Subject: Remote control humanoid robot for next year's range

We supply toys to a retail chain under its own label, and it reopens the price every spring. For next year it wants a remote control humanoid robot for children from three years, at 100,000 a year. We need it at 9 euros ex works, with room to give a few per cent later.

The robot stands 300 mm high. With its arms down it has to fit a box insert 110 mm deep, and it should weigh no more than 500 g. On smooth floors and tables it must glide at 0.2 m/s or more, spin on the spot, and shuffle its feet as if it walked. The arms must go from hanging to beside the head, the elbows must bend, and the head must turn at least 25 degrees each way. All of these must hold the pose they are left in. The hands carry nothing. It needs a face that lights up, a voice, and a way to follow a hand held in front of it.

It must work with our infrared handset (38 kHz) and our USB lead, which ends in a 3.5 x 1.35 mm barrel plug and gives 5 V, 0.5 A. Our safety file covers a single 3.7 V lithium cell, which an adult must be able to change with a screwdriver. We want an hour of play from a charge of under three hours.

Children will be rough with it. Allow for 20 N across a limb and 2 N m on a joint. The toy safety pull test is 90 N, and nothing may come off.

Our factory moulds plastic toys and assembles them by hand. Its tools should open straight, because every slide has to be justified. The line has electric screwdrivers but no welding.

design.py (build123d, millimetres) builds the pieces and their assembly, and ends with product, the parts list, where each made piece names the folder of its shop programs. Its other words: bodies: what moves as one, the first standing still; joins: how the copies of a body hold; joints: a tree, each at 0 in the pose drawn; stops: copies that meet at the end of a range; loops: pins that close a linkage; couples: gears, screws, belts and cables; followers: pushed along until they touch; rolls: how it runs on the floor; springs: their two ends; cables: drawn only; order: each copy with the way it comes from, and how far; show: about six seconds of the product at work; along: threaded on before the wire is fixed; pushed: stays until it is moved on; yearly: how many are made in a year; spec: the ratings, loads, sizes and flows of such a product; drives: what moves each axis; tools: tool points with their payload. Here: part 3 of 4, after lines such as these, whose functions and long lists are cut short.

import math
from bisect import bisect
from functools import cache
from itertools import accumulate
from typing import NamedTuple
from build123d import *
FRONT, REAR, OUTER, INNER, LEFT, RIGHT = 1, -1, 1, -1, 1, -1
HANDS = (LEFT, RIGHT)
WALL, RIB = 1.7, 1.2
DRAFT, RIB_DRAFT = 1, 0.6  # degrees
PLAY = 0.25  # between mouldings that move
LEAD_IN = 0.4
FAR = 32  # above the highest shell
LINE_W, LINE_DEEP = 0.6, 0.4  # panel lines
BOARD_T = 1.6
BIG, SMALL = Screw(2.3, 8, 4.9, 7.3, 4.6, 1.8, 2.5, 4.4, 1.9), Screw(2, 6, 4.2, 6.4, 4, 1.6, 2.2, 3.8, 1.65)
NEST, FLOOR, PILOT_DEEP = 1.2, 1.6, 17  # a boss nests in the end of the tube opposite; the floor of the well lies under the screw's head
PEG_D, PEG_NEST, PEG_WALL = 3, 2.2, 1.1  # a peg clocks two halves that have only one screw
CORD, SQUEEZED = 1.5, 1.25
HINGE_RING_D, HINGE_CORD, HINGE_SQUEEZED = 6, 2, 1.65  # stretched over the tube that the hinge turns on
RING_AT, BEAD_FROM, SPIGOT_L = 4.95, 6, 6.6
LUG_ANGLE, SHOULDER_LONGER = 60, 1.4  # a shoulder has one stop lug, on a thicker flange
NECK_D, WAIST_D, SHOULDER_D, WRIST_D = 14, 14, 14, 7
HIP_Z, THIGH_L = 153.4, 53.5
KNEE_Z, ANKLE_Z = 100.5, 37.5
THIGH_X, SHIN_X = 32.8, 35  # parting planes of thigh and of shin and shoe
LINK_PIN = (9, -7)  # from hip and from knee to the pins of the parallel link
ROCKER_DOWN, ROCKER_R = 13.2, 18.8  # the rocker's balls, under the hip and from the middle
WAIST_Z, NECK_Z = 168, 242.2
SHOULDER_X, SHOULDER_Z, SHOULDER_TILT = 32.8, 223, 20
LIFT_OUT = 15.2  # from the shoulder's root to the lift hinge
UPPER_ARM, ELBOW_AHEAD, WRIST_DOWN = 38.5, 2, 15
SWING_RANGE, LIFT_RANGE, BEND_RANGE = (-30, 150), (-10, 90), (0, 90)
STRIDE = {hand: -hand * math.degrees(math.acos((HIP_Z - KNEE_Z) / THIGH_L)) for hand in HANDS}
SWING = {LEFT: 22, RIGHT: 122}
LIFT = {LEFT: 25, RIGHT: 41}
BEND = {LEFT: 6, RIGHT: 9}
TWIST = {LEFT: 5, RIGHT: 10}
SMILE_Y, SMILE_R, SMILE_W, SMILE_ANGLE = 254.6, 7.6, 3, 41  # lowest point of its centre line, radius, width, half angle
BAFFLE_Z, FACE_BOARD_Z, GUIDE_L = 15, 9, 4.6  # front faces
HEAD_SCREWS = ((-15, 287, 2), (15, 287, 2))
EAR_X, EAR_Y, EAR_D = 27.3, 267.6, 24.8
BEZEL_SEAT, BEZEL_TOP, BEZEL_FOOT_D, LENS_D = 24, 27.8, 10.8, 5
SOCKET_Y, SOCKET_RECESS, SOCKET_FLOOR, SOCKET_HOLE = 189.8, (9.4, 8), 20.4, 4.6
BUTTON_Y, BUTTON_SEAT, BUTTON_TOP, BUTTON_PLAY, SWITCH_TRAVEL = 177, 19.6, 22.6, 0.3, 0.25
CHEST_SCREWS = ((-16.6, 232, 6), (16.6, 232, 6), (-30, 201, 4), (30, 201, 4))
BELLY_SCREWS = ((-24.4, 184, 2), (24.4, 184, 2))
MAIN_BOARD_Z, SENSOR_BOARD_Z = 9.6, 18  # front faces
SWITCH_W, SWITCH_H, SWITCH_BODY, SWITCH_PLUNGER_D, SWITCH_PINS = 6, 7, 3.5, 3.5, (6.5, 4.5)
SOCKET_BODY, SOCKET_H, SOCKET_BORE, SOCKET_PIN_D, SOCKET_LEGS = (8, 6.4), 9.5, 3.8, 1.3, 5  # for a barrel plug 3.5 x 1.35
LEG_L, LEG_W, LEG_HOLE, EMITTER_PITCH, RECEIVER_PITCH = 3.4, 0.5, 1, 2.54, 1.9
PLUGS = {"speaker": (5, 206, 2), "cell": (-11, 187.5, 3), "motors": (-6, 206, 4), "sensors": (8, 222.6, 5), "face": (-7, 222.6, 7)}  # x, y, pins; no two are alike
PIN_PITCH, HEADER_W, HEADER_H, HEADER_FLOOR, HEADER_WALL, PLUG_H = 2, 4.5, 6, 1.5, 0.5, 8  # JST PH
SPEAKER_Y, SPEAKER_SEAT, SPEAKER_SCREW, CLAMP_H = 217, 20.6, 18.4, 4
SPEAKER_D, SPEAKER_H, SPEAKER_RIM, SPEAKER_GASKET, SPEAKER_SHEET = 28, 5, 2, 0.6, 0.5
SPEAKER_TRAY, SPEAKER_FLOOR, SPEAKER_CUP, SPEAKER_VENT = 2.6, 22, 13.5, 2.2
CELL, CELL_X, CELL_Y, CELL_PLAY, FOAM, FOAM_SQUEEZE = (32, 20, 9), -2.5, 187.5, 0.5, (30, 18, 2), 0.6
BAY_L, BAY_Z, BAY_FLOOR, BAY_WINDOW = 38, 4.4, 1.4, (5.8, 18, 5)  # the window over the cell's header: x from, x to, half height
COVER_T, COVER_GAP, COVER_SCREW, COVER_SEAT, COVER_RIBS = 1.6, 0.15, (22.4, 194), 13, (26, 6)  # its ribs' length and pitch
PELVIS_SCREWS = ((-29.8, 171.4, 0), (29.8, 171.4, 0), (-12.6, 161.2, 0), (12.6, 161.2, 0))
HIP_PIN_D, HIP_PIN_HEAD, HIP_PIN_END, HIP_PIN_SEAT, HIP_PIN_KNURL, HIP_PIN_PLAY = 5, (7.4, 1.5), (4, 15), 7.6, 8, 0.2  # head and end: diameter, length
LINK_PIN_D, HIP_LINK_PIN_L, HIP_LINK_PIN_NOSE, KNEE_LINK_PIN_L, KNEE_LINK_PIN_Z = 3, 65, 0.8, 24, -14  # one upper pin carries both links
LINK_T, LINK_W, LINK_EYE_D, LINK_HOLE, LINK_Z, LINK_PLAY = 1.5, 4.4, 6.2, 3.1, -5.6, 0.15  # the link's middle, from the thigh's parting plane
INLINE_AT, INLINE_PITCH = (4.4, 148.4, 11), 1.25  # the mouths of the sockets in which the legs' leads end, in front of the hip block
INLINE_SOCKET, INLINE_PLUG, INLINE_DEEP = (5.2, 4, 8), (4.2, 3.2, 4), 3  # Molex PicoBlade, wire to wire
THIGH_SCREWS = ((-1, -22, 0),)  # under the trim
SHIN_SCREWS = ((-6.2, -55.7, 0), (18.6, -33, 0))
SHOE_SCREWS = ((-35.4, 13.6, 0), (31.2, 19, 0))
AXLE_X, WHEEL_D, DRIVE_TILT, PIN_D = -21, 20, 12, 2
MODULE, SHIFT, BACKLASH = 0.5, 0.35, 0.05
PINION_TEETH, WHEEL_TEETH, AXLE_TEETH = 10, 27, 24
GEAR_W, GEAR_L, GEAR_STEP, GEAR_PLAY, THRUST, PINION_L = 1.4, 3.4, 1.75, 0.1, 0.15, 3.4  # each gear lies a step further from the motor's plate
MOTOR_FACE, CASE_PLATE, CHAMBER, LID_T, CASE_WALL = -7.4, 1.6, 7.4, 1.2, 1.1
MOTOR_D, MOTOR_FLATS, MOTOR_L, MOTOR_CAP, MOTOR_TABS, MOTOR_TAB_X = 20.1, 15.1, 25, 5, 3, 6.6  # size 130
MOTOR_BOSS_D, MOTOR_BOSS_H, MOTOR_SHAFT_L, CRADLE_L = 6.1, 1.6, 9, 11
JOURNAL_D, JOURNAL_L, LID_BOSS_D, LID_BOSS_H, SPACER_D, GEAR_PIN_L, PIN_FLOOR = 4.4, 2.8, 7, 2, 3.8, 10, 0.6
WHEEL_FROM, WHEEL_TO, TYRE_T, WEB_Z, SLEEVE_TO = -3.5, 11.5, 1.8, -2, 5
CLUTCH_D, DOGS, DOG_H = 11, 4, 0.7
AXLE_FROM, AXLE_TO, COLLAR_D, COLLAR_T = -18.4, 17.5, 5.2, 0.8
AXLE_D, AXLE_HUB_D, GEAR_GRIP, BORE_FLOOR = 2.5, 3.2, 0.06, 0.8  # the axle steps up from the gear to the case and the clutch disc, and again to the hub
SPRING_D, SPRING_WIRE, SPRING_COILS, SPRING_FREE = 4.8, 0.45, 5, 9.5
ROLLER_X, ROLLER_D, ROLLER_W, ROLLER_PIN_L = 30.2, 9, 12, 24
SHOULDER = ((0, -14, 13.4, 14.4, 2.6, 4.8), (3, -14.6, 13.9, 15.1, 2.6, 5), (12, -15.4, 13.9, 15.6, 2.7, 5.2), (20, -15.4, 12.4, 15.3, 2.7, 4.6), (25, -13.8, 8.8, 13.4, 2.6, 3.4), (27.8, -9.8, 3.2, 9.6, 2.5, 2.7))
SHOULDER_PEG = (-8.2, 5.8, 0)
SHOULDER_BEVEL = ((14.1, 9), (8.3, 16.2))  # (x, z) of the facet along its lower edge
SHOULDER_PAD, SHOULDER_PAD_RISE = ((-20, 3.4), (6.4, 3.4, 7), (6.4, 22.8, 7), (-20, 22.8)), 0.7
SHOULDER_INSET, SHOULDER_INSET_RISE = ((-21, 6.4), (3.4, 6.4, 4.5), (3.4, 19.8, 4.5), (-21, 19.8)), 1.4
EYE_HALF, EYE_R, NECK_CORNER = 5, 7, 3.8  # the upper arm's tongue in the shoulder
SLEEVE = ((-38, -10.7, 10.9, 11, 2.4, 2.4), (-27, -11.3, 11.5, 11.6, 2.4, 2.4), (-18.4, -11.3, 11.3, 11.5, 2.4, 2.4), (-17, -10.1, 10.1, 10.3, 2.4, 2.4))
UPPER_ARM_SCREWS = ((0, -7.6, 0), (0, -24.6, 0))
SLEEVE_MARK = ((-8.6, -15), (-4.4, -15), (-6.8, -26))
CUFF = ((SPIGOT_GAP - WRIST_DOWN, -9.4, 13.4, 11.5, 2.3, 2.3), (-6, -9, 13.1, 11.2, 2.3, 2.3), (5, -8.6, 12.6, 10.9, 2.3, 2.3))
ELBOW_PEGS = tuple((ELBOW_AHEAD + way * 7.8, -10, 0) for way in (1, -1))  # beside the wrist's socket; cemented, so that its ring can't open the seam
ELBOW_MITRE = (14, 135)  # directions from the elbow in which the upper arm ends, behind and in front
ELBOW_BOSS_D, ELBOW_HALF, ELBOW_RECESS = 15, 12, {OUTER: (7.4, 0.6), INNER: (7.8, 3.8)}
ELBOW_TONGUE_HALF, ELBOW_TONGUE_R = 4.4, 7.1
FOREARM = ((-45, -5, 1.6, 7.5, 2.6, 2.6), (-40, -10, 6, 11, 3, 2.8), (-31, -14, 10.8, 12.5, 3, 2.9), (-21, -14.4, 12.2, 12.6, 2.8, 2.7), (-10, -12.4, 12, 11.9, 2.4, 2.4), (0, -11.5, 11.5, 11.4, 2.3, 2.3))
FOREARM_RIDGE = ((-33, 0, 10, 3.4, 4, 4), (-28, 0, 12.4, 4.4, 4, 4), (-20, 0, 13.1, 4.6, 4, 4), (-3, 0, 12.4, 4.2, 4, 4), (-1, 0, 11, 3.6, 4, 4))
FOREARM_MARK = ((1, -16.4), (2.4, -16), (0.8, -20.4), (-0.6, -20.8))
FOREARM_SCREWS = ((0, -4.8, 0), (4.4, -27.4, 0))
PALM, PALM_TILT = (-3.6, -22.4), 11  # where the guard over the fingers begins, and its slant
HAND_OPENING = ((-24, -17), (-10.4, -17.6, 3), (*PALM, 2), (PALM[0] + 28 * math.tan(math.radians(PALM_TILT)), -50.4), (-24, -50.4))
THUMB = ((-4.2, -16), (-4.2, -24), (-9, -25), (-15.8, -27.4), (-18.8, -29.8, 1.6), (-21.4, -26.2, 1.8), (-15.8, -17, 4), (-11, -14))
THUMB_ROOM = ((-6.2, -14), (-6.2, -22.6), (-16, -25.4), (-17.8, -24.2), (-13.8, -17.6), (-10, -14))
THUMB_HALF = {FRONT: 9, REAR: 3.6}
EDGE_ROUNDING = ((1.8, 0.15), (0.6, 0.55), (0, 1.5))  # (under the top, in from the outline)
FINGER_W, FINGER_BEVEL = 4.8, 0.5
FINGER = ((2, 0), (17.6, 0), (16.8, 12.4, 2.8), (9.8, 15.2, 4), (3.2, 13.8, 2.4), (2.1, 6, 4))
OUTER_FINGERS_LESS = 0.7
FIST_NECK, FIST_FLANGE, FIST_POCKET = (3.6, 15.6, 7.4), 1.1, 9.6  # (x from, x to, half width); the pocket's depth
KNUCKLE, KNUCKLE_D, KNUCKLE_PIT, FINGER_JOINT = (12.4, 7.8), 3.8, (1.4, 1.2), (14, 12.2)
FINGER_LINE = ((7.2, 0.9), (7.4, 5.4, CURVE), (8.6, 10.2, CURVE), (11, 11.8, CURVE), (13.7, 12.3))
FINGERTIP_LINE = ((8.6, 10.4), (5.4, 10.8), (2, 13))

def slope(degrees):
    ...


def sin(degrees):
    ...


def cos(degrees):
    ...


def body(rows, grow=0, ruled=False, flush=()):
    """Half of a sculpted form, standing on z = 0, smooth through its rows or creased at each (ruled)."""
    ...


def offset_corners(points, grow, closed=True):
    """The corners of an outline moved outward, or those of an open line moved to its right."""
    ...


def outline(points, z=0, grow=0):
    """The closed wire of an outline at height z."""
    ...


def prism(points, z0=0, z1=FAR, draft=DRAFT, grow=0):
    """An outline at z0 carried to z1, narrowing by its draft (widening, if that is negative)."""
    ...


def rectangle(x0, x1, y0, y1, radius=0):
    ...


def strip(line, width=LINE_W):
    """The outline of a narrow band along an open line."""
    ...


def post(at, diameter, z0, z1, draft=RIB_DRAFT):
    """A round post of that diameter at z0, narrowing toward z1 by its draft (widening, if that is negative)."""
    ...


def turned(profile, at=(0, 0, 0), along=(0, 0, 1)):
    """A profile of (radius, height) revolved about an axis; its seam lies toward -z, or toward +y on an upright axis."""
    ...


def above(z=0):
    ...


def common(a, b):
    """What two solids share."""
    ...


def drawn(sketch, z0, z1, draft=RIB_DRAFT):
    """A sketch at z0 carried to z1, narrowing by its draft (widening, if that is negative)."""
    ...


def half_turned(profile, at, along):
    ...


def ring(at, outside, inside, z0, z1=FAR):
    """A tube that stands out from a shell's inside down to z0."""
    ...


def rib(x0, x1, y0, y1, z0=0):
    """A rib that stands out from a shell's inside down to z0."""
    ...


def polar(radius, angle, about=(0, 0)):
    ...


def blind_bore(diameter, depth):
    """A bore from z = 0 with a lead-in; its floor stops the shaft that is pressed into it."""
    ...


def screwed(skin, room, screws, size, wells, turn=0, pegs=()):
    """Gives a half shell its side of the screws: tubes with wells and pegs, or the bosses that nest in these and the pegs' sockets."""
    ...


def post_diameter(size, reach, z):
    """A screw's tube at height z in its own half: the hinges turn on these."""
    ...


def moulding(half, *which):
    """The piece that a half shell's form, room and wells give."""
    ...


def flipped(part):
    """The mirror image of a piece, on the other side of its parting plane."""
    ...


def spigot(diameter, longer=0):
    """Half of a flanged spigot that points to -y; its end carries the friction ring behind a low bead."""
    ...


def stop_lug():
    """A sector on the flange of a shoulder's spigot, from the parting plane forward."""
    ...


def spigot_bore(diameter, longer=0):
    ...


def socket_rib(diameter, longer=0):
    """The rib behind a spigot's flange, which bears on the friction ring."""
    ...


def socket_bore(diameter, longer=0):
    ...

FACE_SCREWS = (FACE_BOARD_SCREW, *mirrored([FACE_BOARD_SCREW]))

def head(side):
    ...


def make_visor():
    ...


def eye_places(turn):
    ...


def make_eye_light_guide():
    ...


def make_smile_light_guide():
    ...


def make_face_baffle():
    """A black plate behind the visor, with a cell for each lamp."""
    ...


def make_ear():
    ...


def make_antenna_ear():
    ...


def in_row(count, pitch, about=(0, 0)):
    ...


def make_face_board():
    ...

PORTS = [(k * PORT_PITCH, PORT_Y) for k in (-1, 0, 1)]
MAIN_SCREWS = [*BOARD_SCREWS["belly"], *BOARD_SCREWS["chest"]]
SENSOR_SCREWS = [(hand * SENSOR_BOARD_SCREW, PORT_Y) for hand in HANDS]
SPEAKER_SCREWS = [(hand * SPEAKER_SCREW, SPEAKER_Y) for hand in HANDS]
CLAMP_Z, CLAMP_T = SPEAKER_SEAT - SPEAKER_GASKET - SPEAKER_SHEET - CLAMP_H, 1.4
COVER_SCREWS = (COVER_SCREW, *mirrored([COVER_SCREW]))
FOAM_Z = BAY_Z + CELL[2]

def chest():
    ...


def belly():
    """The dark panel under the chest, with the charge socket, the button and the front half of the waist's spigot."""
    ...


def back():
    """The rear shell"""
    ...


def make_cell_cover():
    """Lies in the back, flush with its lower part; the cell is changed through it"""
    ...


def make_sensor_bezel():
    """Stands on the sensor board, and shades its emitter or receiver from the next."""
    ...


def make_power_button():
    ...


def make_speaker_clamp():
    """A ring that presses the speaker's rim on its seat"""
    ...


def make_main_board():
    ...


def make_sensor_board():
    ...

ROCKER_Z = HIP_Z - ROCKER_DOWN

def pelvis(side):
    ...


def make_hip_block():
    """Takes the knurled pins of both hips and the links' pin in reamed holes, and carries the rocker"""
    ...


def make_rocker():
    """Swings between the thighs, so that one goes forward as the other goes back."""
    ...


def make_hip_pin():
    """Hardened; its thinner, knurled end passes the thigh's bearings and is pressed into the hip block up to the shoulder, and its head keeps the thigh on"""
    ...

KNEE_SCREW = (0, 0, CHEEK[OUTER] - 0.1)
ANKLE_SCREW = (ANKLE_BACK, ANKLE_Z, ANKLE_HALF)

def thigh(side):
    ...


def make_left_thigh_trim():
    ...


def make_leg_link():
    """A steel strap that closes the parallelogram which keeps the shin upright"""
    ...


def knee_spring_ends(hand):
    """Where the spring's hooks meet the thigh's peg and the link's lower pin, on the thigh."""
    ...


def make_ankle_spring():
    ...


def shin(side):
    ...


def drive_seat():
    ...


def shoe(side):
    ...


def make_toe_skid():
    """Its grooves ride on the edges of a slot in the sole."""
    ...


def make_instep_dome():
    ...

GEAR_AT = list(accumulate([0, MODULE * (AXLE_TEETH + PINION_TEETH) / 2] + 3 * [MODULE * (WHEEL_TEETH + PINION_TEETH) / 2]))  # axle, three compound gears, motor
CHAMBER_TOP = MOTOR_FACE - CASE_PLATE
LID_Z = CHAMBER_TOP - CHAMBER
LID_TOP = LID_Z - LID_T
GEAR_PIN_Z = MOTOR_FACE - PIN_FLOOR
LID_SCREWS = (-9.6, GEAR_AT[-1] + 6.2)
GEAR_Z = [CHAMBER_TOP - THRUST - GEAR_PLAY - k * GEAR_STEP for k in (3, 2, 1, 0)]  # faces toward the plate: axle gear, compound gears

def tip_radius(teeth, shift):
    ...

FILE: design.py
def toothed(teeth, shift, first=0):
    """The face of an involute gear of 20 degrees, with a tooth at the first angle."""
    pitch, tip, root = MODULE * teeth / 2, tip_radius(teeth, shift) - 0.05, MODULE * (teeth / 2 - 1.25 + shift)
    base = pitch * cos(20)
    involute = lambda r: math.tan(math.acos(base / r)) - math.acos(base / r)
    half = lambda r: math.degrees((MODULE * (math.pi / 2 + 2 * shift * slope(20)) - BACKLASH) / (2 * pitch) + involute(pitch) - involute(r))
    start, edges = max(base, root + 0.05), []
    for k in range(teeth):
        at = lambda r, way, turn=first + 360 * k / teeth: polar(r, turn + way * half(max(r, start)))
        for way in (-1, 1):
            edges += [Edge.make_line(at(root, way), at(start, way)), Edge.make_three_point_arc(at(start, way), at((start + tip) / 2, way), at(tip, way))]
        edges += [Edge.make_line(at(tip, -1), at(tip, 1)), Edge.make_line(at(root, 1), at(root, -1, first + 360 * (k + 1) / teeth))]
    face = Face(Wire(edges))
    return face if face.normal_at().Z > 0 else -face


PINION_DEEP, AXLE_GEAR_DEEP = GEAR_Z[-1] - MOTOR_FACE + MOTOR_SHAFT_L, GEAR_Z[0] - AXLE_FROM  # their bores


def make_motor_pinion():
    with BuildPart() as pinion:
        extrude(toothed(PINION_TEETH, SHIFT), PINION_L)
        add(post((0, 0), SPACER_D, PINION_L, PINION_DEEP + BORE_FLOOR))
        add(blind_bore(PIN_D - GEAR_GRIP, PINION_DEEP), mode=Mode.SUBTRACT)
    return pinion.part


def make_compound_gear():
    with BuildPart() as gear:
        extrude(toothed(WHEEL_TEETH, -SHIFT, 180 / WHEEL_TEETH), GEAR_W)
        extrude(Pos(0, 0, GEAR_W) * toothed(PINION_TEETH, SHIFT), GEAR_L - GEAR_W)
        Cylinder(PIN_D / 2 + 0.055, 20, mode=Mode.SUBTRACT)
    return gear.part


def make_axle_gear():
    with BuildPart() as gear:
        extrude(toothed(AXLE_TEETH, -SHIFT, 180 / AXLE_TEETH), GEAR_W)
        add(post((0, 0), JOURNAL_D + 1.4, GEAR_W, GEAR_Z[0] - LID_Z - 2 * GEAR_PLAY, 0))
        add(post((0, 0), JOURNAL_D, GEAR_W, GEAR_Z[0] - LID_Z + JOURNAL_L, 0))  # runs in the lid
        add(blind_bore(PIN_D - GEAR_GRIP, AXLE_GEAR_DEEP), mode=Mode.SUBTRACT)
    return gear.part


def chamber_outline(grow):
    """The gear chamber: a lobe for each gear."""
    radii = [tip_radius(AXLE_TEETH, -SHIFT), *3 * [tip_radius(WHEEL_TEETH, -SHIFT)], tip_radius(PINION_TEETH, SHIFT)]
    with BuildSketch() as lobes:
        for x, radius in zip(GEAR_AT, radii):
            with Locations((x, 0)):
                Circle(radius + 0.35 + grow)
        with Locations(((GEAR_AT[1] + GEAR_AT[3]) / 2, 0)):
            Rectangle(GEAR_AT[3] - GEAR_AT[1], 2 * (radii[1] + 0.35 + grow))
    return lobes.sketch


def case_outline():
    with BuildSketch() as plan:
        add(chamber_outline(CASE_WALL))
        with Locations((sum(LID_SCREWS) / 2, 0)):
            SlotCenterToCenter(LID_SCREWS[1] - LID_SCREWS[0], SMALL.boss + 0.6)
    return plan.sketch


def motor_outline(grow):
    with BuildSketch() as can:
        with Locations((GEAR_AT[-1], 0)):
            Circle(MOTOR_D / 2 + grow)
            Rectangle(2 * MOTOR_D, MOTOR_FLATS + 2 * grow, mode=Mode.INTERSECT)
    return can.sketch


def gear_pin_holes():
    """The gears' pins lie captive in blind holes of case and lid."""
    return [post((x, 0), PIN_D + 0.03, GEAR_PIN_Z, GEAR_PIN_Z - GEAR_PIN_L - 0.1, 0) for x in GEAR_AT[1:4]]


@cache
def make_gear_case():
    """A plate with the gear chamber on one side and the motor's cradle on the other."""
    with BuildPart() as case:
        add(drawn(case_outline(), CHAMBER_TOP, LID_Z))
        extrude(Pos(0, 0, CHAMBER_TOP) * (case_outline() + motor_outline(CASE_WALL + 0.1)), CASE_PLATE)
        add(drawn(motor_outline(CASE_WALL + 0.1), MOTOR_FACE, MOTOR_FACE + CRADLE_L))
        add(post((0, 0), AXLE_D + 3, MOTOR_FACE, WHEEL_FROM - 2.2))  # the axle's bearing, greased like the others
        add([drawn(chamber_outline(-0.08), CHAMBER_TOP, LID_Z, -RIB_DRAFT), drawn(motor_outline(0.06), MOTOR_FACE, MOTOR_FACE + CRADLE_L, -RIB_DRAFT)], mode=Mode.SUBTRACT)
        add([post((x, 0), SPACER_D, CHAMBER_TOP, z + GEAR_PLAY) for x, z in zip(GEAR_AT[1:], GEAR_Z[1:])])
        add([post((x, 0), diameter, LID_Z, WHEEL_FROM, 0) for x, diameter in ((0, AXLE_D + 0.12), (GEAR_AT[-1], MOTOR_BOSS_D + 0.1))], mode=Mode.SUBTRACT)
        add(gear_pin_holes(), mode=Mode.SUBTRACT)
        add([post((x, 0), SMALL.pilot, LID_Z, CHAMBER_TOP) for x in LID_SCREWS], mode=Mode.SUBTRACT)
    return case.part


def make_gear_lid():
    with BuildPart() as lid:
        extrude(Pos(0, 0, LID_TOP) * case_outline(), LID_T)
        add([post((0, 0), LID_BOSS_D, LID_TOP, LID_TOP - LID_BOSS_H + LEAD_IN, 0), post((0, 0), LID_BOSS_D, LID_TOP - LID_BOSS_H + LEAD_IN, LID_TOP - LID_BOSS_H, 45)])  # sits in the shoe
        add([post((x, 0), SPACER_D, LID_Z, z - GEAR_L - GEAR_PLAY) for x, z in zip(GEAR_AT[1:], GEAR_Z[1:])])
        add([post((x, 0), SPACER_D, LID_TOP, GEAR_PIN_Z - GEAR_PIN_L - PIN_FLOOR) for x in GEAR_AT[1:4]])
        for x, diameter in ((0, JOURNAL_D + 0.15), (GEAR_AT[-1], SPACER_D + 0.7), *((x, SMALL.clear) for x in LID_SCREWS)):
            add(post((x, 0), diameter, CHAMBER_TOP, LID_TOP - LID_BOSS_H, 0), mode=Mode.SUBTRACT)
        add(gear_pin_holes(), mode=Mode.SUBTRACT)
    return lid.part


def clutch_dogs(grow=0):
    """Ridges with flanks of 45 degrees, which ride over when the wheel is forced."""
    high = DOG_H + grow
    ridge = Solid.extrude(Face(Plane.YZ.location * outline(((-high - 0.3, 0), (high + 0.3, 0), (0.3, high), (-0.3, high)), 3 - grow)), (2.2 + 2 * grow, 0, 0))
    return [Pos(0, 0, WEB_Z) * Rot(0, 0, 360 * k / DOGS) * ridge for k in range(DOGS)]


def make_clutch_disc():
    with BuildPart() as disc:
        add(post((0, 0), CLUTCH_D, WEB_Z, WHEEL_FROM))
        add(post((0, 0), AXLE_D + 2.6, WHEEL_FROM, WHEEL_FROM - 2))
        add(clutch_dogs())
        add([post((0, 0), AXLE_D - GEAR_GRIP, WEB_Z, MOTOR_FACE, 0), post((0, 0), AXLE_D + 0.3, WEB_Z, WEB_Z - LEAD_IN, 30)], mode=Mode.SUBTRACT)
    return disc.part


def make_wheel_hub():
    r, bore = WHEEL_D / 2 - TYRE_T, AXLE_HUB_D / 2 + 0.05
    with BuildPart() as hub:
        add(turned(((bore, WEB_Z), (r - 1.5, WEB_Z), (r - 1.4, WHEEL_FROM), (r + 0.8, WHEEL_FROM), (r + 0.75, WHEEL_FROM + 1), (r + 0.1, WHEEL_FROM + 1), (r - 0.08, WHEEL_TO - 0.5), (r - 0.4, WHEEL_TO),
                    (r - 1.3, WHEEL_TO), (r - 1.45, WEB_Z + 1.8), (bore + 1.3, WEB_Z + 1.8), (bore + 1.2, SLEEVE_TO), (bore + 0.09, SLEEVE_TO))))
        add(clutch_dogs(0.02), mode=Mode.SUBTRACT)
    return hub.part


def make_tyre():
    r = WHEEL_D / 2
    with BuildPart() as tyre:
        add(turned(((r - TYRE_T - 0.2, WHEEL_FROM + 1), (r - 0.6, WHEEL_FROM + 1), (r, WHEEL_FROM + 1.8), (r - 0.1, WHEEL_TO - 0.8), (r - 0.7, WHEEL_TO), (r - TYRE_T - 0.32, WHEEL_TO))))
    return tyre.part

def axle_profile():
    gear, disc, hub, step = PIN_D / 2, AXLE_D / 2, AXLE_HUB_D / 2, CHAMBER_TOP - 0.5
    return ((0, AXLE_FROM), (gear - 0.2, AXLE_FROM), (gear, AXLE_FROM + LEAD_IN), (gear, step - 0.6), (disc, step), (disc, WEB_Z), (hub, WEB_Z), (hub, WHEEL_TO), (COLLAR_D / 2, WHEEL_TO),
            (COLLAR_D / 2, WHEEL_TO + COLLAR_T), (hub, WHEEL_TO + COLLAR_T), (hub, AXLE_TO - 0.6), (hub - LEAD_IN, AXLE_TO), (0, AXLE_TO))


def make_axle():
    """Stepped, so that the knurls under the gear and the clutch disc pass each bore before their own; the disc stops on a shoulder, and the collar seats the clutch spring."""
    with BuildPart() as axle:
        add(turned(axle_profile()))
    return axle.part


def make_clutch_spring():
    with BuildPart() as spring:
        with BuildSketch():
            Circle(SPRING_D / 2)
            Circle(SPRING_D / 2 - SPRING_WIRE, mode=Mode.SUBTRACT)
        extrude(amount=WHEEL_TO - SLEEVE_TO)
    return spring.part


def make_heel_roller():
    r, half, bore = ROLLER_D / 2, ROLLER_W / 2, PIN_D / 2 + 0.08
    with BuildPart() as roller:
        add(turned(((bore, -half), (r - 0.9, -half), (r - 0.2, 0.7 - half), (r, 0), (r - 0.2, half - 0.7), (r - 0.9, half), (bore, half))))
    return roller.part


# ---------------------------------------------------------------- Arms

LIFT_SCREW = (0, LIFT_OUT, EYE_HALF - 0.2)
LIFT_WEBS, LIFT_WEB = 4, 1.3
ELBOW_SCREW = (0, 0, ELBOW_TONGUE_HALF - 0.2)
ELBOW = (-ELBOW_AHEAD, -UPPER_ARM)  # on the upper arm
FIST_SEAT = Plane((*PALM, 0), x_dir=(sin(PALM_TILT), -cos(PALM_TILT), 0), z_dir=(-cos(PALM_TILT), -sin(PALM_TILT), 0)).location * Pos(0, 0, 0.1)


@cache
def shoulder(side):
    hinge, cheek = LIFT_SCREW[:2], EYE_HALF + HINGE_SQUEEZED * (side == REAR)
    (low, high), gap = LIFT_RANGE, EYE_R + 0.1
    first, last = polar(gap, low - 90, hinge), polar(gap, high + 90, hinge)
    slot = (polar(24, low, first), first, polar(gap + 0.6, (low + high) / 2 + 180, hinge), last, polar(24, high, last), (28, 42))
    bevel = lambda sink: Solid.extrude(Face(Plane.XZ.location * outline((*SHOULDER_BEVEL, (SHOULDER_BEVEL[1][0], 20), (20, 20), (20, SHOULDER_BEVEL[0][1] - 8.2)), 1, sink)), (0, 32, 0))
    with BuildPart() as skin:
        add(body(SHOULDER))
        add(common(body(SHOULDER, SHOULDER_PAD_RISE), prism(SHOULDER_PAD, 0, FAR, RIB_DRAFT)))
        add(common(body(SHOULDER, SHOULDER_INSET_RISE), prism(SHOULDER_INSET, 0, FAR, RIB_DRAFT)))
        add(bevel(0), mode=Mode.SUBTRACT)
        add(spigot(SHOULDER_D, SHOULDER_LONGER))
        if side == FRONT:
            add(stop_lug())
    with BuildPart() as room:
        add(body(SHOULDER, -WALL))
        add(bevel(WALL), mode=Mode.SUBTRACT)
        add([Solid.make_loft([outline(slot, EYE_HALF + PLAY - NECK_CORNER * (1 - sin(a)) if a else 0, NECK_CORNER * (cos(a) - 1)) for a in (0, 1, 30, 55, 75)], True), spigot_bore(SHOULDER_D, SHOULDER_LONGER)])  # the slot's ends stop the arm
        add(post(hinge, HINGE_RING_D + 2 * HINGE_CORD + 0.4, cheek, FAR, -RIB_DRAFT) if side == REAR else ring(hinge, 10.4, SMALL.tube + 1.2, cheek), mode=Mode.SUBTRACT)
        if side == FRONT:  # webs tie the screw's boss to the ring round it
            web = prism(rectangle(1.4, 4.6, -LIFT_WEB / 2, LIFT_WEB / 2), cheek + 0.4, FAR, -RIB_DRAFT)
            add([Pos(*hinge) * Rot(0, 0, (i + 0.5) * 360 / LIFT_WEBS) * web for i in range(LIFT_WEBS)], mode=Mode.SUBTRACT)
    return screwed(skin.part, room.part, (LIFT_SCREW,), SMALL, wells=side == REAR, pegs=[SHOULDER_PEG])


def elbow_sector(about, first, last, gap):
    """What lies between two directions from the elbow, less a gap along both."""
    return offset_corners((about, polar(50, first, about), polar(70, (first + last) / 2, about), polar(50, last, about)), -gap)


@cache
def upper_arm(side):
    sector, relief = elbow_sector(ELBOW, *ELBOW_MITRE, 0.03), ELBOW_BOSS_D + 2 * PLAY + 0.3
    eye = lambda r, half: half_turned(((0, -half - 0.05), (r - 0.6, -half + 0.05), (r, 0.6 - half), (r, half - 0.6), (r - 0.6, half - 0.05), (0, half + 0.05)), (0, 0, 0), (1, 0, 0))
    neck = lambda r, half, corner, top: Solid.extrude(Face(Plane.XZ.offset(-top).location * outline(((-half, 0), (half, 0), (half - 0.1, r, corner), (0.1 - half, r, corner)))), (0, -20 - top, 0))
    with BuildPart() as skin:
        add(common(body(SLEEVE), prism(sector)))
        add(prism(SLEEVE_MARK, 3, FAR, 0) - body(SLEEVE, -0.5), mode=Mode.SUBTRACT)
        add(post(ELBOW, relief, ELBOW_TONGUE_HALF - 0.1, FAR, -DRAFT), mode=Mode.SUBTRACT)  # for the elbow's boss
        add(post(ELBOW, 2 * ELBOW_TONGUE_R, 0, ELBOW_TONGUE_HALF, DRAFT))
        add([eye(EYE_R, EYE_HALF), neck(EYE_R - 0.12, EYE_HALF - 0.1, NECK_CORNER, 0)])
    with BuildPart() as room:
        add(common(body(SLEEVE, -WALL), prism(sector, grow=-WALL)))
        add(post(ELBOW, relief + 2 * WALL, ELBOW_TONGUE_HALF - WALL, FAR, -DRAFT), mode=Mode.SUBTRACT)
        add(neck(EYE_R - WALL, EYE_HALF - WALL + 0.2, NECK_CORNER - WALL, -5))
        add(half_turned(rectangle(0, post_diameter(SMALL, LIFT_SCREW[2], EYE_HALF) / 2 + 0.1, -EYE_HALF - 1, EYE_HALF + 1), (0, 0, 0), (1, 0, 0)))
        add(post(ELBOW, post_diameter(SMALL, ELBOW_SCREW[2], -side * ELBOW_TONGUE_HALF) + 0.2, ELBOW_TONGUE_HALF + 0.1, 0, -DRAFT))
    return screwed(skin.part, room.part, UPPER_ARM_SCREWS, SMALL, wells=side == INNER)


@cache
def elbow(side):
    """The fork between upper arm and forearm; its mitred faces end the elbow's range."""
    sector = elbow_sector((0, 0), ELBOW_MITRE[1] + BEND_RANGE[1], ELBOW_MITRE[0] + 360, 0.03)
    cheek, (recess_d, recess) = ELBOW_TONGUE_HALF + HINGE_SQUEEZED * (side == INNER), ELBOW_RECESS[side]
    wrist = Pos(ELBOW_AHEAD, -WRIST_DOWN) * Rot(0, 0, 180)
    with BuildPart() as skin:
        add(common(body(CUFF), prism(sector)))
        add(turned(((0, 0), (ELBOW_BOSS_D / 2 + 0.15, 0), (ELBOW_BOSS_D / 2 - 0.05, ELBOW_HALF - 1.2), (ELBOW_BOSS_D / 2 - 1.4, ELBOW_HALF), (0, ELBOW_HALF))))
        add(post((0, 0), recess_d - 0.6, ELBOW_HALF - recess, FAR, -8), mode=Mode.SUBTRACT)
    with BuildPart() as room:
        add(common(body(CUFF, -WALL), prism(sector, grow=-WALL)))
        add([wrist * socket_rib(WRIST_D), post((0, 0), ELBOW_BOSS_D + 0.3, cheek, FAR, -DRAFT)], mode=Mode.SUBTRACT)
        add([wrist * socket_bore(WRIST_D), post((0, 0), ELBOW_BOSS_D + 0.8, 0, cheek, DRAFT)])
        if side == OUTER:
            add(post((0, 0), ELBOW_BOSS_D - 2 * WALL - 0.6, 0, ELBOW_HALF - recess - 1.2, DRAFT))
        else:
            half = PEG_D / 2 + 0.1
            add([rib(*sorted((x - way * half, x + way * 5)), y - half, y + half) for (x, y, _), way in zip(ELBOW_PEGS, (1, -1))], mode=Mode.SUBTRACT)  # the pegs stand on these
    return screwed(skin.part, room.part, (ELBOW_SCREW,), SMALL, wells=side == INNER, pegs=ELBOW_PEGS)


@cache
def forearm(side):
    wrist, (neck_from, neck_to, neck_half) = Rot(0, 0, 180), FIST_NECK
    with BuildPart() as skin:
        add(body(FOREARM))
        add(body(FOREARM_RIDGE))
        add(prism(FOREARM_MARK, 5, FAR, 0) - body(FOREARM, -0.5), mode=Mode.SUBTRACT)
        add(prism(HAND_OPENING, 0, FAR, -RIB_DRAFT), mode=Mode.SUBTRACT)
        add(Solid.make_loft([outline(THUMB, 0), *(outline(THUMB, THUMB_HALF[side] - down, -inset) for down, inset in EDGE_ROUNDING)], True))
        add(wrist * spigot(WRIST_D))
    with BuildPart() as room:
        add(body(FOREARM, -WALL))
        add(prism(HAND_OPENING, 0, FAR, -RIB_DRAFT, WALL - 0.2), mode=Mode.SUBTRACT)
        add(prism(THUMB_ROOM, 0, THUMB_HALF[side] - WALL))
        add([wrist * spigot_bore(WRIST_D), common(FIST_SEAT * prism(rectangle(neck_from - 0.1, neck_to + 0.1, -neck_half - 0.1, neck_half + 0.1), -3, 0.2, 0), above())])  # takes the fist's neck
    return screwed(skin.part, room.part, FOREARM_SCREWS, SMALL, wells=side == REAR)


def finger(middle, less):
    """One curled finger, bevelled toward its neighbours."""
    profile = [(p[0], p[1] - 1.5 * (p[1] == 0), *p[2:]) for p in FINGER]
    steps = ((-FINGER_W / 2, FINGER_BEVEL), (FINGER_BEVEL - FINGER_W / 2, 0), (FINGER_W / 2 - FINGER_BEVEL, 0), (FINGER_W / 2, FINGER_BEVEL))
    return Solid.make_loft([Plane.XZ.location * outline(profile, middle + y, -less - inset) for y, inset in steps], True)


def fist_pocket():
    neck_from, neck_to, neck_half = FIST_NECK
    return Solid.make_loft([outline(rectangle(x0, neck_to - inset, inset - neck_half, neck_half - inset, 1), z)
                            for z, x0, inset in ((-WALL - FIST_FLANGE, neck_from + 1.1, 1.1), (1, neck_from + 1.2, 1.2), (FIST_POCKET, neck_from + 1.4, 1.4), (FIST_POCKET + 1.8, neck_from + 2.8, 2.4))], True)


def knuckle_pit():
    return Plane.XZ.offset(-2 * FINGER_W).location * post(KNUCKLE, KNUCKLE_PIT[0], -LINE_DEEP, KNUCKLE_PIT[1], 0)


def make_fist():
    """Four fingers, cored from under the guard; the forearm's halves close round its flanged neck."""
    (neck_from, neck_to, neck_half), half = FIST_NECK, 2 * FINGER_W
    with BuildPart() as fist:
        add([finger(way * k * FINGER_W, less) for way in (1, -1) for k, less in ((0.5, 0), (1.5, OUTER_FINGERS_LESS))])
        add(above(), mode=Mode.INTERSECT)
        for way in (1, -1):
            face = Plane.XZ.offset(-way * half).location
            add([face * post(KNUCKLE, KNUCKLE_D, -LINE_DEEP, LINE_DEEP, 0), face * prism(strip(FINGER_LINE), -LINE_DEEP, LINE_DEEP, 0), face * prism(strip(FINGERTIP_LINE), -LINE_DEEP, LINE_DEEP, 0)], mode=Mode.SUBTRACT)
        add([knuckle_pit(), knuckle_pit().mirror(Plane.XZ)], mode=Mode.SUBTRACT)
        add(prism(rectangle(FINGER_JOINT[0] - LINE_W / 2, FINGER_JOINT[0] + LINE_W / 2, -FAR, FAR), FINGER_JOINT[1], FAR, 0), mode=Mode.SUBTRACT)
        add(prism(rectangle(neck_from, neck_to, -neck_half, neck_half), -WALL - FIST_FLANGE, 0, 0))
        add(prism(rectangle(neck_from, neck_to, -neck_half - 0.9, neck_half + 0.9), -WALL - FIST_FLANGE, -WALL, 0))
        add(fist_pocket(), mode=Mode.SUBTRACT)
    return fist.part


# ---------------------------------------------------------------- The half shells as pieces

def limb_half(half, hand, side):
    """The halves of the right limbs are the mirror images of those of the left."""
    return moulding(half, side) if hand == side else flipped(moulding(half, side))


def make_head_front():
    return moulding(head, FRONT)


def make_head_rear():
    return moulding(head, REAR)


def make_chest():
    return moulding(chest)


def make_belly_panel():
    return moulding(belly)


def make_back():
    return moulding(back)


def make_pelvis_front():
    return moulding(pelvis, FRONT)


def make_pelvis_rear():
    return moulding(pelvis, REAR)


def make_left_thigh_outer():
    return limb_half(thigh, LEFT, OUTER)


def make_left_thigh_inner():
    return limb_half(thigh, LEFT, INNER)


def make_right_thigh_outer():
    return limb_half(thigh, RIGHT, OUTER)


def make_right_thigh_inner():
    return limb_half(thigh, RIGHT, INNER)


def make_left_shin_outer():
    return limb_half(shin, LEFT, OUTER)


def make_left_shin_inner():
    return limb_half(shin, LEFT, INNER)


def make_right_shin_outer():
    return limb_half(shin, RIGHT, OUTER)


def make_right_shin_inner():
    return limb_half(shin, RIGHT, INNER)


def make_left_shoe_outer():
    return limb_half(shoe, LEFT, OUTER)


def make_left_shoe_inner():
    return limb_half(shoe, LEFT, INNER)


def make_right_shoe_outer():
    return limb_half(shoe, RIGHT, OUTER)


def make_right_shoe_inner():
    return limb_half(shoe, RIGHT, INNER)


def make_left_shoulder_front():
    return limb_half(shoulder, LEFT, FRONT)


def make_left_shoulder_rear():
    return limb_half(shoulder, LEFT, REAR)


def make_right_shoulder_front():
    return limb_half(shoulder, RIGHT, FRONT)


def make_right_shoulder_rear():
    return limb_half(shoulder, RIGHT, REAR)


def make_left_upper_arm_outer():
    return limb_half(upper_arm, LEFT, OUTER)


def make_left_upper_arm_inner():
    return limb_half(upper_arm, LEFT, INNER)


def make_right_upper_arm_outer():
    return limb_half(upper_arm, RIGHT, OUTER)


def make_right_upper_arm_inner():
    return limb_half(upper_arm, RIGHT, INNER)


def make_left_elbow_outer():
    return limb_half(elbow, LEFT, OUTER)


def make_left_elbow_inner():
    return limb_half(elbow, LEFT, INNER)


def make_right_elbow_outer():
    return limb_half(elbow, RIGHT, OUTER)


def make_right_elbow_inner():
    return limb_half(elbow, RIGHT, INNER)


def make_left_forearm_front():
    return limb_half(forearm, LEFT, FRONT)


def make_left_forearm_rear():
    return limb_half(forearm, LEFT, REAR)


def make_right_forearm_front():
    return limb_half(forearm, RIGHT, FRONT)


def make_right_forearm_rear():
    return limb_half(forearm, RIGHT, REAR)


def make_right_thigh_trim():
    return flipped(make_left_thigh_trim())


# ---------------------------------------------------------------- Bought parts

UP = (Align.CENTER, Align.CENTER, Align.MIN)
DOWN = (Align.CENTER, Align.CENTER, Align.MAX)


def make_screw(size):
    r, head = size.d / 2, size.head / 2
    with BuildPart() as screw:
        add(turned(((0, -size.length), (0.2 * r, -size.length), (r, 0.8 * size.d - size.length), (r, 0), (head, 0), (head, 0.58 * size.head_h), (0.66 * head, size.head_h), (0, size.head_h))))
        with Locations((0, 0, size.head_h)):
            for turn in (0, 90):  # the cross recess
                Box(1.1 * head, 0.5, size.head_h / 2, rotation=(0, 0, turn), align=DOWN, mode=Mode.SUBTRACT)
    return screw.part


def make_pin(diameter, length, nose=0.2):
    with BuildPart() as pin:
        Cylinder(diameter / 2, length, align=UP)
        chamfer(pin.edges().filter_by(GeomType.CIRCLE), nose)
    return pin.part


def make_o_ring(bore, cord=CORD):
    with BuildPart() as o_ring:
        Torus((bore + cord) / 2, cord / 2)
    return o_ring.part


def make_motor():
    with BuildPart() as motor:
        for top, length, less in ((0, MOTOR_L - MOTOR_CAP, 0), (MOTOR_CAP - MOTOR_L, MOTOR_CAP, 1)):  # the can and its end cap
            with BuildSketch(Plane.XY.offset(top)):
                Circle((MOTOR_D - less) / 2)
                Rectangle(2 * MOTOR_D, MOTOR_FLATS - less, mode=Mode.INTERSECT)
            extrude(amount=-length)
        fillet(motor.faces().sort_by(Axis.Z)[-1].edges(), 0.9)
        Cylinder(MOTOR_BOSS_D / 2, MOTOR_BOSS_H, align=UP)
        Cylinder(PIN_D / 2 + 0.02, 2 * MOTOR_BOSS_H + 2, mode=Mode.SUBTRACT)
        with Locations((0, 0, -MOTOR_L)):
            Cylinder(MOTOR_BOSS_D / 2, MOTOR_TABS / 2, align=DOWN)
            with Locations(*in_row(2, 2 * MOTOR_TAB_X)):
                Box(0.4, 2, MOTOR_TABS, align=DOWN)
    return motor.part


def make_motor_shaft():
    with BuildPart() as shaft:
        with Locations((0, 0, MOTOR_SHAFT_L)):
            Cylinder(PIN_D / 2, MOTOR_SHAFT_L + MOTOR_BOSS_H + 0.9, align=DOWN)
        chamfer(shaft.edges().group_by(Axis.Z)[-1], 0.2)
    return shaft.part


SPEAKER_TAG_Y = -(SPEAKER_FLOOR + SPEAKER_CUP) / 4


def make_speaker_basket():
    lip, floor, rim, sheet = SPEAKER_D / 2 - SPEAKER_RIM - 0.8, SPEAKER_FLOOR / 2, -SPEAKER_GASKET, SPEAKER_SHEET
    with BuildPart() as basket:
        add(turned(((0, -SPEAKER_TRAY), (floor, -SPEAKER_TRAY), (lip, rim), (SPEAKER_D / 2, rim), (SPEAKER_D / 2, rim - sheet), (lip + sheet, rim - sheet), (floor + 0.4, -SPEAKER_TRAY - sheet),
                    (SPEAKER_CUP / 2, -SPEAKER_TRAY - sheet), (SPEAKER_CUP / 2, -SPEAKER_H, 0.5), (0, -SPEAKER_H))))
        with PolarLocations(-SPEAKER_TAG_Y, 6):
            Cylinder(SPEAKER_VENT / 2, 2 * SPEAKER_H, mode=Mode.SUBTRACT)
    return basket.part


def make_speaker_cone():
    edge, coil, rim, low = SPEAKER_D / 2 - SPEAKER_RIM, 0.36 * SPEAKER_CUP, -SPEAKER_GASKET, 0.6 - SPEAKER_TRAY
    curve = ((edge - 0.02, rim), (edge - 2.8, rim), (coil, low), (coil / 2, low + 0.9), (0, low + 1.2))
    with BuildPart() as cone:
        add(turned((*curve, *((r, z + 0.25) for r, z in reversed(curve)))))
    return cone.part


def make_speaker_gasket():
    with BuildPart() as gasket:
        Cylinder(SPEAKER_D / 2, SPEAKER_GASKET, align=DOWN)
        Cylinder(SPEAKER_D / 2 - SPEAKER_RIM, SPEAKER_GASKET, align=DOWN, mode=Mode.SUBTRACT)
    return gasket.part


def make_speaker_terminals():
    with BuildPart() as terminals:
        with Locations((0, SPEAKER_TAG_Y, -SPEAKER_TRAY - SPEAKER_SHEET)):
            Box(5.1, 3.6, 0.6, align=DOWN)
            with Locations(*in_row(2, 2.7)):
                Cylinder(1.1, 0.8, align=DOWN)
    return terminals.part


def legs(places):
    """The leads of a part, which are soldered into its board."""
    return [Solid.make_box(LEG_W, LEG_W, LEG_L, Plane((x - LEG_W / 2, y - LEG_W / 2, -LEG_L))) for x, y in places]


def make_switch_body():
    wide, deep = SWITCH_PINS
    with BuildPart() as switch:
        Box(SWITCH_W, SWITCH_W, SWITCH_BODY, align=UP)
        with Locations((0, deep / 2), (0, -deep / 2)):
            Box(wide + LEG_W, LEG_W, 1.3, align=UP)
        add(legs([leg for way in (1, -1) for leg in in_row(2, wide, (0, way * deep / 2))]))
        with Locations((0, 0, SWITCH_BODY)):
            Cylinder(SWITCH_PLUNGER_D / 2 + 0.1, 2 * (0.8 + SWITCH_TRAVEL), mode=Mode.SUBTRACT)
    return switch.part


def make_switch_plunger():
    with BuildPart() as plunger:
        with Locations((0, 0, SWITCH_H)):
            Cylinder(SWITCH_PLUNGER_D / 2, SWITCH_H - SWITCH_BODY + 0.8, align=DOWN)
        chamfer(plunger.faces().sort_by(Axis.Z)[-1].edges(), 0.15)
    return plunger.part


def make_charge_socket():
    with BuildPart() as socket:
        Box(*SOCKET_BODY, SOCKET_H, align=UP)
        with Locations((0, 0, SOCKET_H)):
            Cylinder(SOCKET_BORE / 2, SOCKET_H - 1.5, align=DOWN, mode=Mode.SUBTRACT)
        Cylinder(SOCKET_PIN_D / 2, SOCKET_H - 0.8, align=UP)
        add(legs(in_row(2, SOCKET_LEGS)))
    return socket.part


def make_lens(leads, pitch):
    """An infrared emitter or receiver in the 5 mm lamp's case."""
    r = LENS_D / 2
    with BuildPart() as lens:
        add(turned(((0, 0), (r + 0.4, 0), (r + 0.4, 1), (r, 1), (r, 8.6, r - 0.1), (0, 8.6))))
        add(legs(in_row(leads, pitch)))
    return lens.part


def header_length(pins):
    return (pins - 1) * PIN_PITCH + 3.9


def plug_nose(pins, key_play=0, tight=0):
    """What goes into the header, with the key on its long side."""
    with BuildPart() as nose:
        with Locations((0, 0, HEADER_FLOOR)):
            Box(header_length(pins) - 2 * HEADER_WALL + tight, HEADER_W - 2 * HEADER_WALL + tight, HEADER_H - HEADER_FLOOR, align=UP)
            Box(header_length(pins) - 4.5 + key_play, HEADER_W / 2, HEADER_H - HEADER_FLOOR, align=(Align.CENTER, Align.MIN, Align.MIN))
            with Locations(*in_row(pins, PIN_PITCH)):
                Box(LEG_W, LEG_W, 3.5, align=UP, mode=Mode.SUBTRACT)
    return nose.part


def make_header(pins):
    with BuildPart() as header:
        Box(header_length(pins), HEADER_W, HEADER_H, align=UP)
        add(plug_nose(pins, 0.2), mode=Mode.SUBTRACT)
        add(legs(in_row(pins, PIN_PITCH)))
    return header.part


def make_plug(pins):
    with BuildPart() as plug:
        add(plug_nose(pins, tight=0.03))
        with Locations((0, 0, HEADER_H)):
            Box(header_length(pins), HEADER_W, PLUG_H - HEADER_H, align=UP)
    return plug.part


def make_inline_socket():
    """On the torso's motor leads; its mouth is at z = 0."""
    with BuildPart() as socket:
        Box(*INLINE_SOCKET, align=UP)
        Box(INLINE_PLUG[0] - 0.03, INLINE_PLUG[1] - 0.03, INLINE_DEEP, align=UP, mode=Mode.SUBTRACT)
        Box(1.2, INLINE_SOCKET[1], INLINE_DEEP, align=(Align.CENTER, Align.MIN, Align.MIN), mode=Mode.SUBTRACT)  # for the plug's key
    return socket.part


def make_inline_plug():
    with BuildPart() as plug:
        with Locations((0, 0, INLINE_DEEP)):
            Box(*INLINE_PLUG, align=DOWN)
            Box(1, INLINE_PLUG[1] / 2 + 0.3, INLINE_PLUG[2], align=(Align.CENTER, Align.MIN, Align.MAX))
    return plug.part


def make_cell():
    with BuildPart() as cell:
        Box(*CELL, align=UP)
        fillet(cell.edges().filter_by(Axis.X), 1.5)
    return cell.part


def make_foam_pad():
    with BuildPart() as pad:
        Box(*FOAM, align=UP)
    return pad.part


# ---------------------------------------------------------------- Where the pieces lie

FACING = Plane.XZ.location  # the trunk's front halves
BEHIND = FACING * Rot(0, 180, 0)  # its rear halves
SIDEWAYS = Plane.YZ.location
OVER = Rot(180, 0, 0)


@cache
def limb_frames(hand):
    """The frames of a leg and an arm in this hand's pose, as they would lie on the left side."""
    knee_y = -THIGH_L * sin(STRIDE[hand])
    swing = Pos(SHOULDER_X, 0, SHOULDER_Z) * Rot(0, -SHOULDER_TILT, 0) * Rot(-SWING[hand], 0, 0)
    lift = swing * Pos(LIFT_OUT, 0, 0) * Rot(0, -LIFT[hand], 0)
    bend = lift * Pos(0, -ELBOW_AHEAD, -UPPER_ARM) * Rot(-BEND[hand], 0, 0)
    twist = bend * Pos(0, ELBOW_AHEAD, -WRIST_DOWN) * Rot(0, 0, TWIST[hand])
    sole = Pos(SHIN_X, knee_y, 0) * SIDEWAYS
    return {"thigh": Pos(THIGH_X, 0, HIP_Z) * Rot(-STRIDE[hand], 0, 0) * SIDEWAYS,
            "link": Pos(THIGH_X + LINK_Z, LINK_PIN[0], HIP_Z + LINK_PIN[1]) * Rot(-STRIDE[hand], 0, 0) * SIDEWAYS,
            "shin": sole * Pos(0, KNEE_Z), "shoe": sole, "drive": sole * drive_seat(), "hip block": Pos(0, 0, HIP_Z) * SIDEWAYS,
            "shoulder": swing * FACING * Rot(0, 0, -90), "upper arm": lift * SIDEWAYS, "elbow": bend * SIDEWAYS, "forearm": twist * FACING}


def on(link, hand, place=Location()):
    """A place on a left link, or its like on the right one."""
    plane = Plane(limb_frames(hand)[link] * place)
    origin, x_dir, z_dir = (Vector(hand * v.X, v.Y, v.Z) for v in (plane.origin, plane.x_dir, plane.z_dir))
    return Plane(origin, x_dir=x_dir, z_dir=z_dir).location


def each(link, *places):
    """The same places on the left and on the right link."""
    return [on(link, hand, place) for hand in HANDS for place in places or [Location()]]


def shells(link, hand):
    """The frame of a link's two halves."""
    return on(link, hand) if hand == LEFT else on(link, hand) * OVER


def in_wells(screws, side):
    """The places of a shell's screws, whose wells are on that side."""
    return [Pos(x, y, side * (NEST + FLOOR - reach)) * Rot(90 - 90 * side, 0, 0) for x, y, reach in screws]


def from_behind(places, z):
    return [Pos(x, y, z) * OVER for x, y in places]


def on_limbs(link, places):
    return {(link, hand): [on(link, hand, place) for place in places] for hand in HANDS}


def on_trunk(places, frame=FACING):
    return [frame * place for place in places]


ON_SPIGOT = Pos(0, -RING_AT) * Rot(90, 0, 0)
BIG_SCREWS = {"head": on_trunk(in_wells(HEAD_SCREWS, REAR)), "torso": on_trunk(in_wells((*CHEST_SCREWS, *BELLY_SCREWS), REAR)), "pelvis": on_trunk(in_wells(PELVIS_SCREWS, REAR)),
              **on_limbs("thigh", in_wells(THIGH_SCREWS, OUTER)), **on_limbs("shin", in_wells((KNEE_SCREW, *SHIN_SCREWS), INNER)), **on_limbs("shoe", in_wells((ANKLE_SCREW, *SHOE_SCREWS), INNER))}
SMALL_SCREWS = {"face board": on_trunk(from_behind(FACE_SCREWS, FACE_BOARD_Z - BOARD_T)), "sensor board": on_trunk(from_behind(SENSOR_SCREWS, SENSOR_BOARD_Z - BOARD_T)),
                "main board": on_trunk(from_behind(MAIN_SCREWS, MAIN_BOARD_Z - BOARD_T)), "speaker": on_trunk(from_behind(SPEAKER_SCREWS, CLAMP_Z), BEHIND),
                "cover": on_trunk([Pos(*at, COVER_SEAT + FLOOR) for at in COVER_SCREWS], BEHIND),
                **on_limbs("drive", from_behind([(x, 0) for x in LID_SCREWS], LID_TOP)), **on_limbs("shoulder", in_wells([LIFT_SCREW], REAR)),
                **on_limbs("upper arm", in_wells(UPPER_ARM_SCREWS, INNER)), **on_limbs("elbow", in_wells([ELBOW_SCREW], INNER)), **on_limbs("forearm", in_wells(FOREARM_SCREWS, REAR))}
HEADERS = {pins: FACING * Pos(x, y, MAIN_BOARD_Z - BOARD_T) * OVER for x, y, pins in PLUGS.values()}
INLINE_PLACES = [FACING * Pos(hand * INLINE_AT[0], *INLINE_AT[1:]) * Rot(-90, 0, 0) for hand in HANDS]
KNEE_SPRING_PLACE = {hand: on("thigh", hand, Plane(top, z_dir=low - top).location) for hand in HANDS for top, low in [knee_spring_ends(hand)]}
SPEAKER_PLACE = BEHIND * Pos(0, SPEAKER_Y, SPEAKER_SEAT)
SWITCH_PLACE = FACING * Pos(0, BUTTON_Y, MAIN_BOARD_Z)
MOTOR_PLACE = Pos(GEAR_AT[-1], 0, MOTOR_FACE) * OVER
ROLLER_PLACE = Pos(ROLLER_X, ROLLER_D / 2)
ROCKER_TURN = math.degrees(math.asin(ROCKER_DOWN * slope(STRIDE[RIGHT]) / ROCKER_R))
ROCKER_PLACE = Rot(0, 0, ROCKER_TURN) * Pos(0, 0, ROCKER_Z)

if __name__ == "__main__":
    eye_light_guide, sensor_bezel, emitter = make_eye_light_guide(), make_sensor_bezel(), make_lens(2, EMITTER_PITCH)
    inline_socket, inline_plug, ankle_spring = make_inline_socket(), make_inline_plug(), make_ankle_spring()

    hip_pin, leg_link, instep_dome, toe_skid, heel_roller, fist = make_hip_pin(), make_leg_link(), make_instep_dome(), make_toe_skid(), make_heel_roller(), make_fist()
    gear_case, gear_lid, motor_pinion, compound_gear, axle_gear = make_gear_case(), make_gear_lid(), make_motor_pinion(), make_compound_gear(), make_axle_gear()
    motor, motor_shaft, axle, clutch_disc, clutch_spring, wheel_hub, tyre = make_motor(), make_motor_shaft(), make_axle(), make_clutch_disc(), make_clutch_spring(), make_wheel_hub(), make_tyre()
    big_screw, small_screw = make_screw(BIG), make_screw(SMALL)
    gear_pin, roller_pin, lower_link_pin = make_pin(PIN_D, GEAR_PIN_L), make_pin(PIN_D, ROLLER_PIN_L), make_pin(LINK_PIN_D, KNEE_LINK_PIN_L)
    rings, hinge_ring = {bore: make_o_ring(bore) for bore in (NECK_D, WAIST_D, SHOULDER_D, WRIST_D)}, make_o_ring(HINGE_RING_D, HINGE_CORD)
    assembly = Compound(children=[
        FACING * make_pelvis_front(),  # Pelvis front-1
        BEHIND * make_pelvis_rear(),  # Pelvis rear-1
        on("hip block", LEFT) * make_hip_block(),  # Hip block-1
        ROCKER_PLACE * make_rocker(),  # Rocker-1
        *[place * hip_pin for place in each("hip block", Pos(0, 0, THIGH_X + HIP_PIN_SEAT + HIP_PIN_PLAY))],  # Hip pin
        on("hip block", LEFT, Pos(*LINK_PIN, -HIP_LINK_PIN_L / 2)) * make_pin(LINK_PIN_D, HIP_LINK_PIN_L, HIP_LINK_PIN_NOSE),  # Upper link pin-1
        *[place * inline_socket for place in INLINE_PLACES],  # Inline socket
        *[place * inline_plug for place in INLINE_PLACES],  # Inline plug
        FACING * make_chest(),  # Chest-1
        FACING * make_belly_panel(),  # Belly panel-1
        BEHIND * make_back(),  # Back-1
        FACING * Pos(0, WAIST_Z) * ON_SPIGOT * rings[WAIST_D],  # Waist ring-1
        FACING * Pos(0, BUTTON_Y) * make_power_button(),  # Power button-1
        *[FACING * Pos(*at) * sensor_bezel for at in PORTS],  # Sensor bezel
        FACING * Pos(0, 0, SENSOR_BOARD_Z - BOARD_T) * make_sensor_board(),  # Sensor board-1
        *[FACING * Pos(*at, SENSOR_BOARD_Z) * emitter for at in PORTS[::2]],  # Infrared emitter
        FACING * Pos(*PORTS[1], SENSOR_BOARD_Z) * make_lens(3, RECEIVER_PITCH),  # Infrared receiver-1
        FACING * Pos(0, 0, MAIN_BOARD_Z - BOARD_T) * make_main_board(),  # Main board-1
        SWITCH_PLACE * make_switch_body(),  # Switch body-1
        SWITCH_PLACE * make_switch_plunger(),  # Switch plunger-1
        FACING * Pos(0, SOCKET_Y, MAIN_BOARD_Z) * make_charge_socket(),  # Charge socket-1
        HEADERS[2] * make_header(2),  # Two-pin header-1
        HEADERS[3] * make_header(3),  # Three-pin header-1
        HEADERS[4] * make_header(4),  # Four-pin header-1
        HEADERS[5] * make_header(5),  # Five-pin header-1
        HEADERS[7] * make_header(7),  # Seven-pin header-1
        HEADERS[2] * make_plug(2),  # Two-pin plug-1
        HEADERS[3] * make_plug(3),  # Three-pin plug-1
        HEADERS[4] * make_plug(4),  # Four-pin plug-1
        HEADERS[5] * make_plug(5),  # Five-pin plug-1
        HEADERS[7] * make_plug(7),  # Seven-pin plug-1
        SPEAKER_PLACE * make_speaker_basket(),  # Speaker basket-1
        SPEAKER_PLACE * make_speaker_cone(),  # Speaker cone-1
        SPEAKER_PLACE * make_speaker_gasket(),  # Speaker gasket-1
        SPEAKER_PLACE * make_speaker_terminals(),  # Speaker terminals-1
        BEHIND * Pos(0, SPEAKER_Y) * make_speaker_clamp(),  # Speaker clamp-1
        BEHIND * Pos(CELL_X, CELL_Y, BAY_Z) * make_cell(),  # Cell-1
        BEHIND * Pos(CELL_X, CELL_Y, FOAM_Z) * make_foam_pad(),  # Foam pad-1
        BEHIND * make_cell_cover(),  # Cell cover-1
        FACING * make_head_front(),  # Head front-1
        BEHIND * make_head_rear(),  # Head rear-1
        FACING * Pos(0, NECK_Z) * ON_SPIGOT * rings[NECK_D],  # Neck ring-1
        FACING * make_visor(),  # Visor-1
        FACING * make_face_baffle(),  # Face baffle-1
        *[FACING * place * eye_light_guide for place in eye_places(0)],  # Upper eye light guide
        *[FACING * place * eye_light_guide for place in eye_places(180)],  # Lower eye light guide
        FACING * Pos(0, SMILE_Y) * make_smile_light_guide(),  # Smile light guide-1
        FACING * Pos(0, 0, FACE_BOARD_Z - BOARD_T) * make_face_board(),  # Face board-1
        FACING * Pos(EAR_X, EAR_Y) * Rot(0, 90, 0) * make_ear(),  # Ear-1
        FACING * Pos(-EAR_X, EAR_Y) * Rot(0, -90, 0) * make_antenna_ear(),  # Antenna ear-1
        shells("shoulder", LEFT) * make_left_shoulder_front(),  # Left shoulder front-1
        shells("shoulder", LEFT) * make_left_shoulder_rear(),  # Left shoulder rear-1
        shells("shoulder", RIGHT) * make_right_shoulder_front(),  # Right shoulder front-1
        shells("shoulder", RIGHT) * make_right_shoulder_rear(),  # Right shoulder rear-1
        *[place * rings[SHOULDER_D] for place in each("shoulder", Pos(0, -SHOULDER_LONGER) * ON_SPIGOT)],  # Shoulder ring
        *[place * hinge_ring for place in each("shoulder", Pos(0, LIFT_OUT, -EYE_HALF - HINGE_SQUEEZED / 2))],  # Lift ring
        shells("upper arm", LEFT) * make_left_upper_arm_outer(),  # Left upper arm outer-1
        shells("upper arm", LEFT) * make_left_upper_arm_inner(),  # Left upper arm inner-1
        shells("upper arm", RIGHT) * make_right_upper_arm_outer(),  # Right upper arm outer-1
        shells("upper arm", RIGHT) * make_right_upper_arm_inner(),  # Right upper arm inner-1
        shells("elbow", LEFT) * make_left_elbow_outer(),  # Left elbow outer-1
        shells("elbow", LEFT) * make_left_elbow_inner(),  # Left elbow inner-1
        shells("elbow", RIGHT) * make_right_elbow_outer(),  # Right elbow outer-1
        shells("elbow", RIGHT) * make_right_elbow_inner(),  # Right elbow inner-1
        *[place * hinge_ring for place in each("elbow", Pos(0, 0, -ELBOW_TONGUE_HALF - HINGE_SQUEEZED / 2))],  # Elbow ring
        shells("forearm", LEFT) * make_left_forearm_front(),  # Left forearm front-1
        shells("forearm", LEFT) * make_left_forearm_rear(),  # Left forearm rear-1
        shells("forearm", RIGHT) * make_right_forearm_front(),  # Right forearm front-1
        shells("forearm", RIGHT) * make_right_forearm_rear(),  # Right forearm rear-1
        *[place * rings[WRIST_D] for place in each("forearm", Rot(0, 0, 180) * ON_SPIGOT)],  # Wrist ring
        *[place * fist for place in each("forearm", FIST_SEAT)],  # Fist
        shells("thigh", LEFT) * make_left_thigh_outer(),  # Left thigh outer-1
        shells("thigh", LEFT) * make_left_thigh_inner(),  # Left thigh inner-1
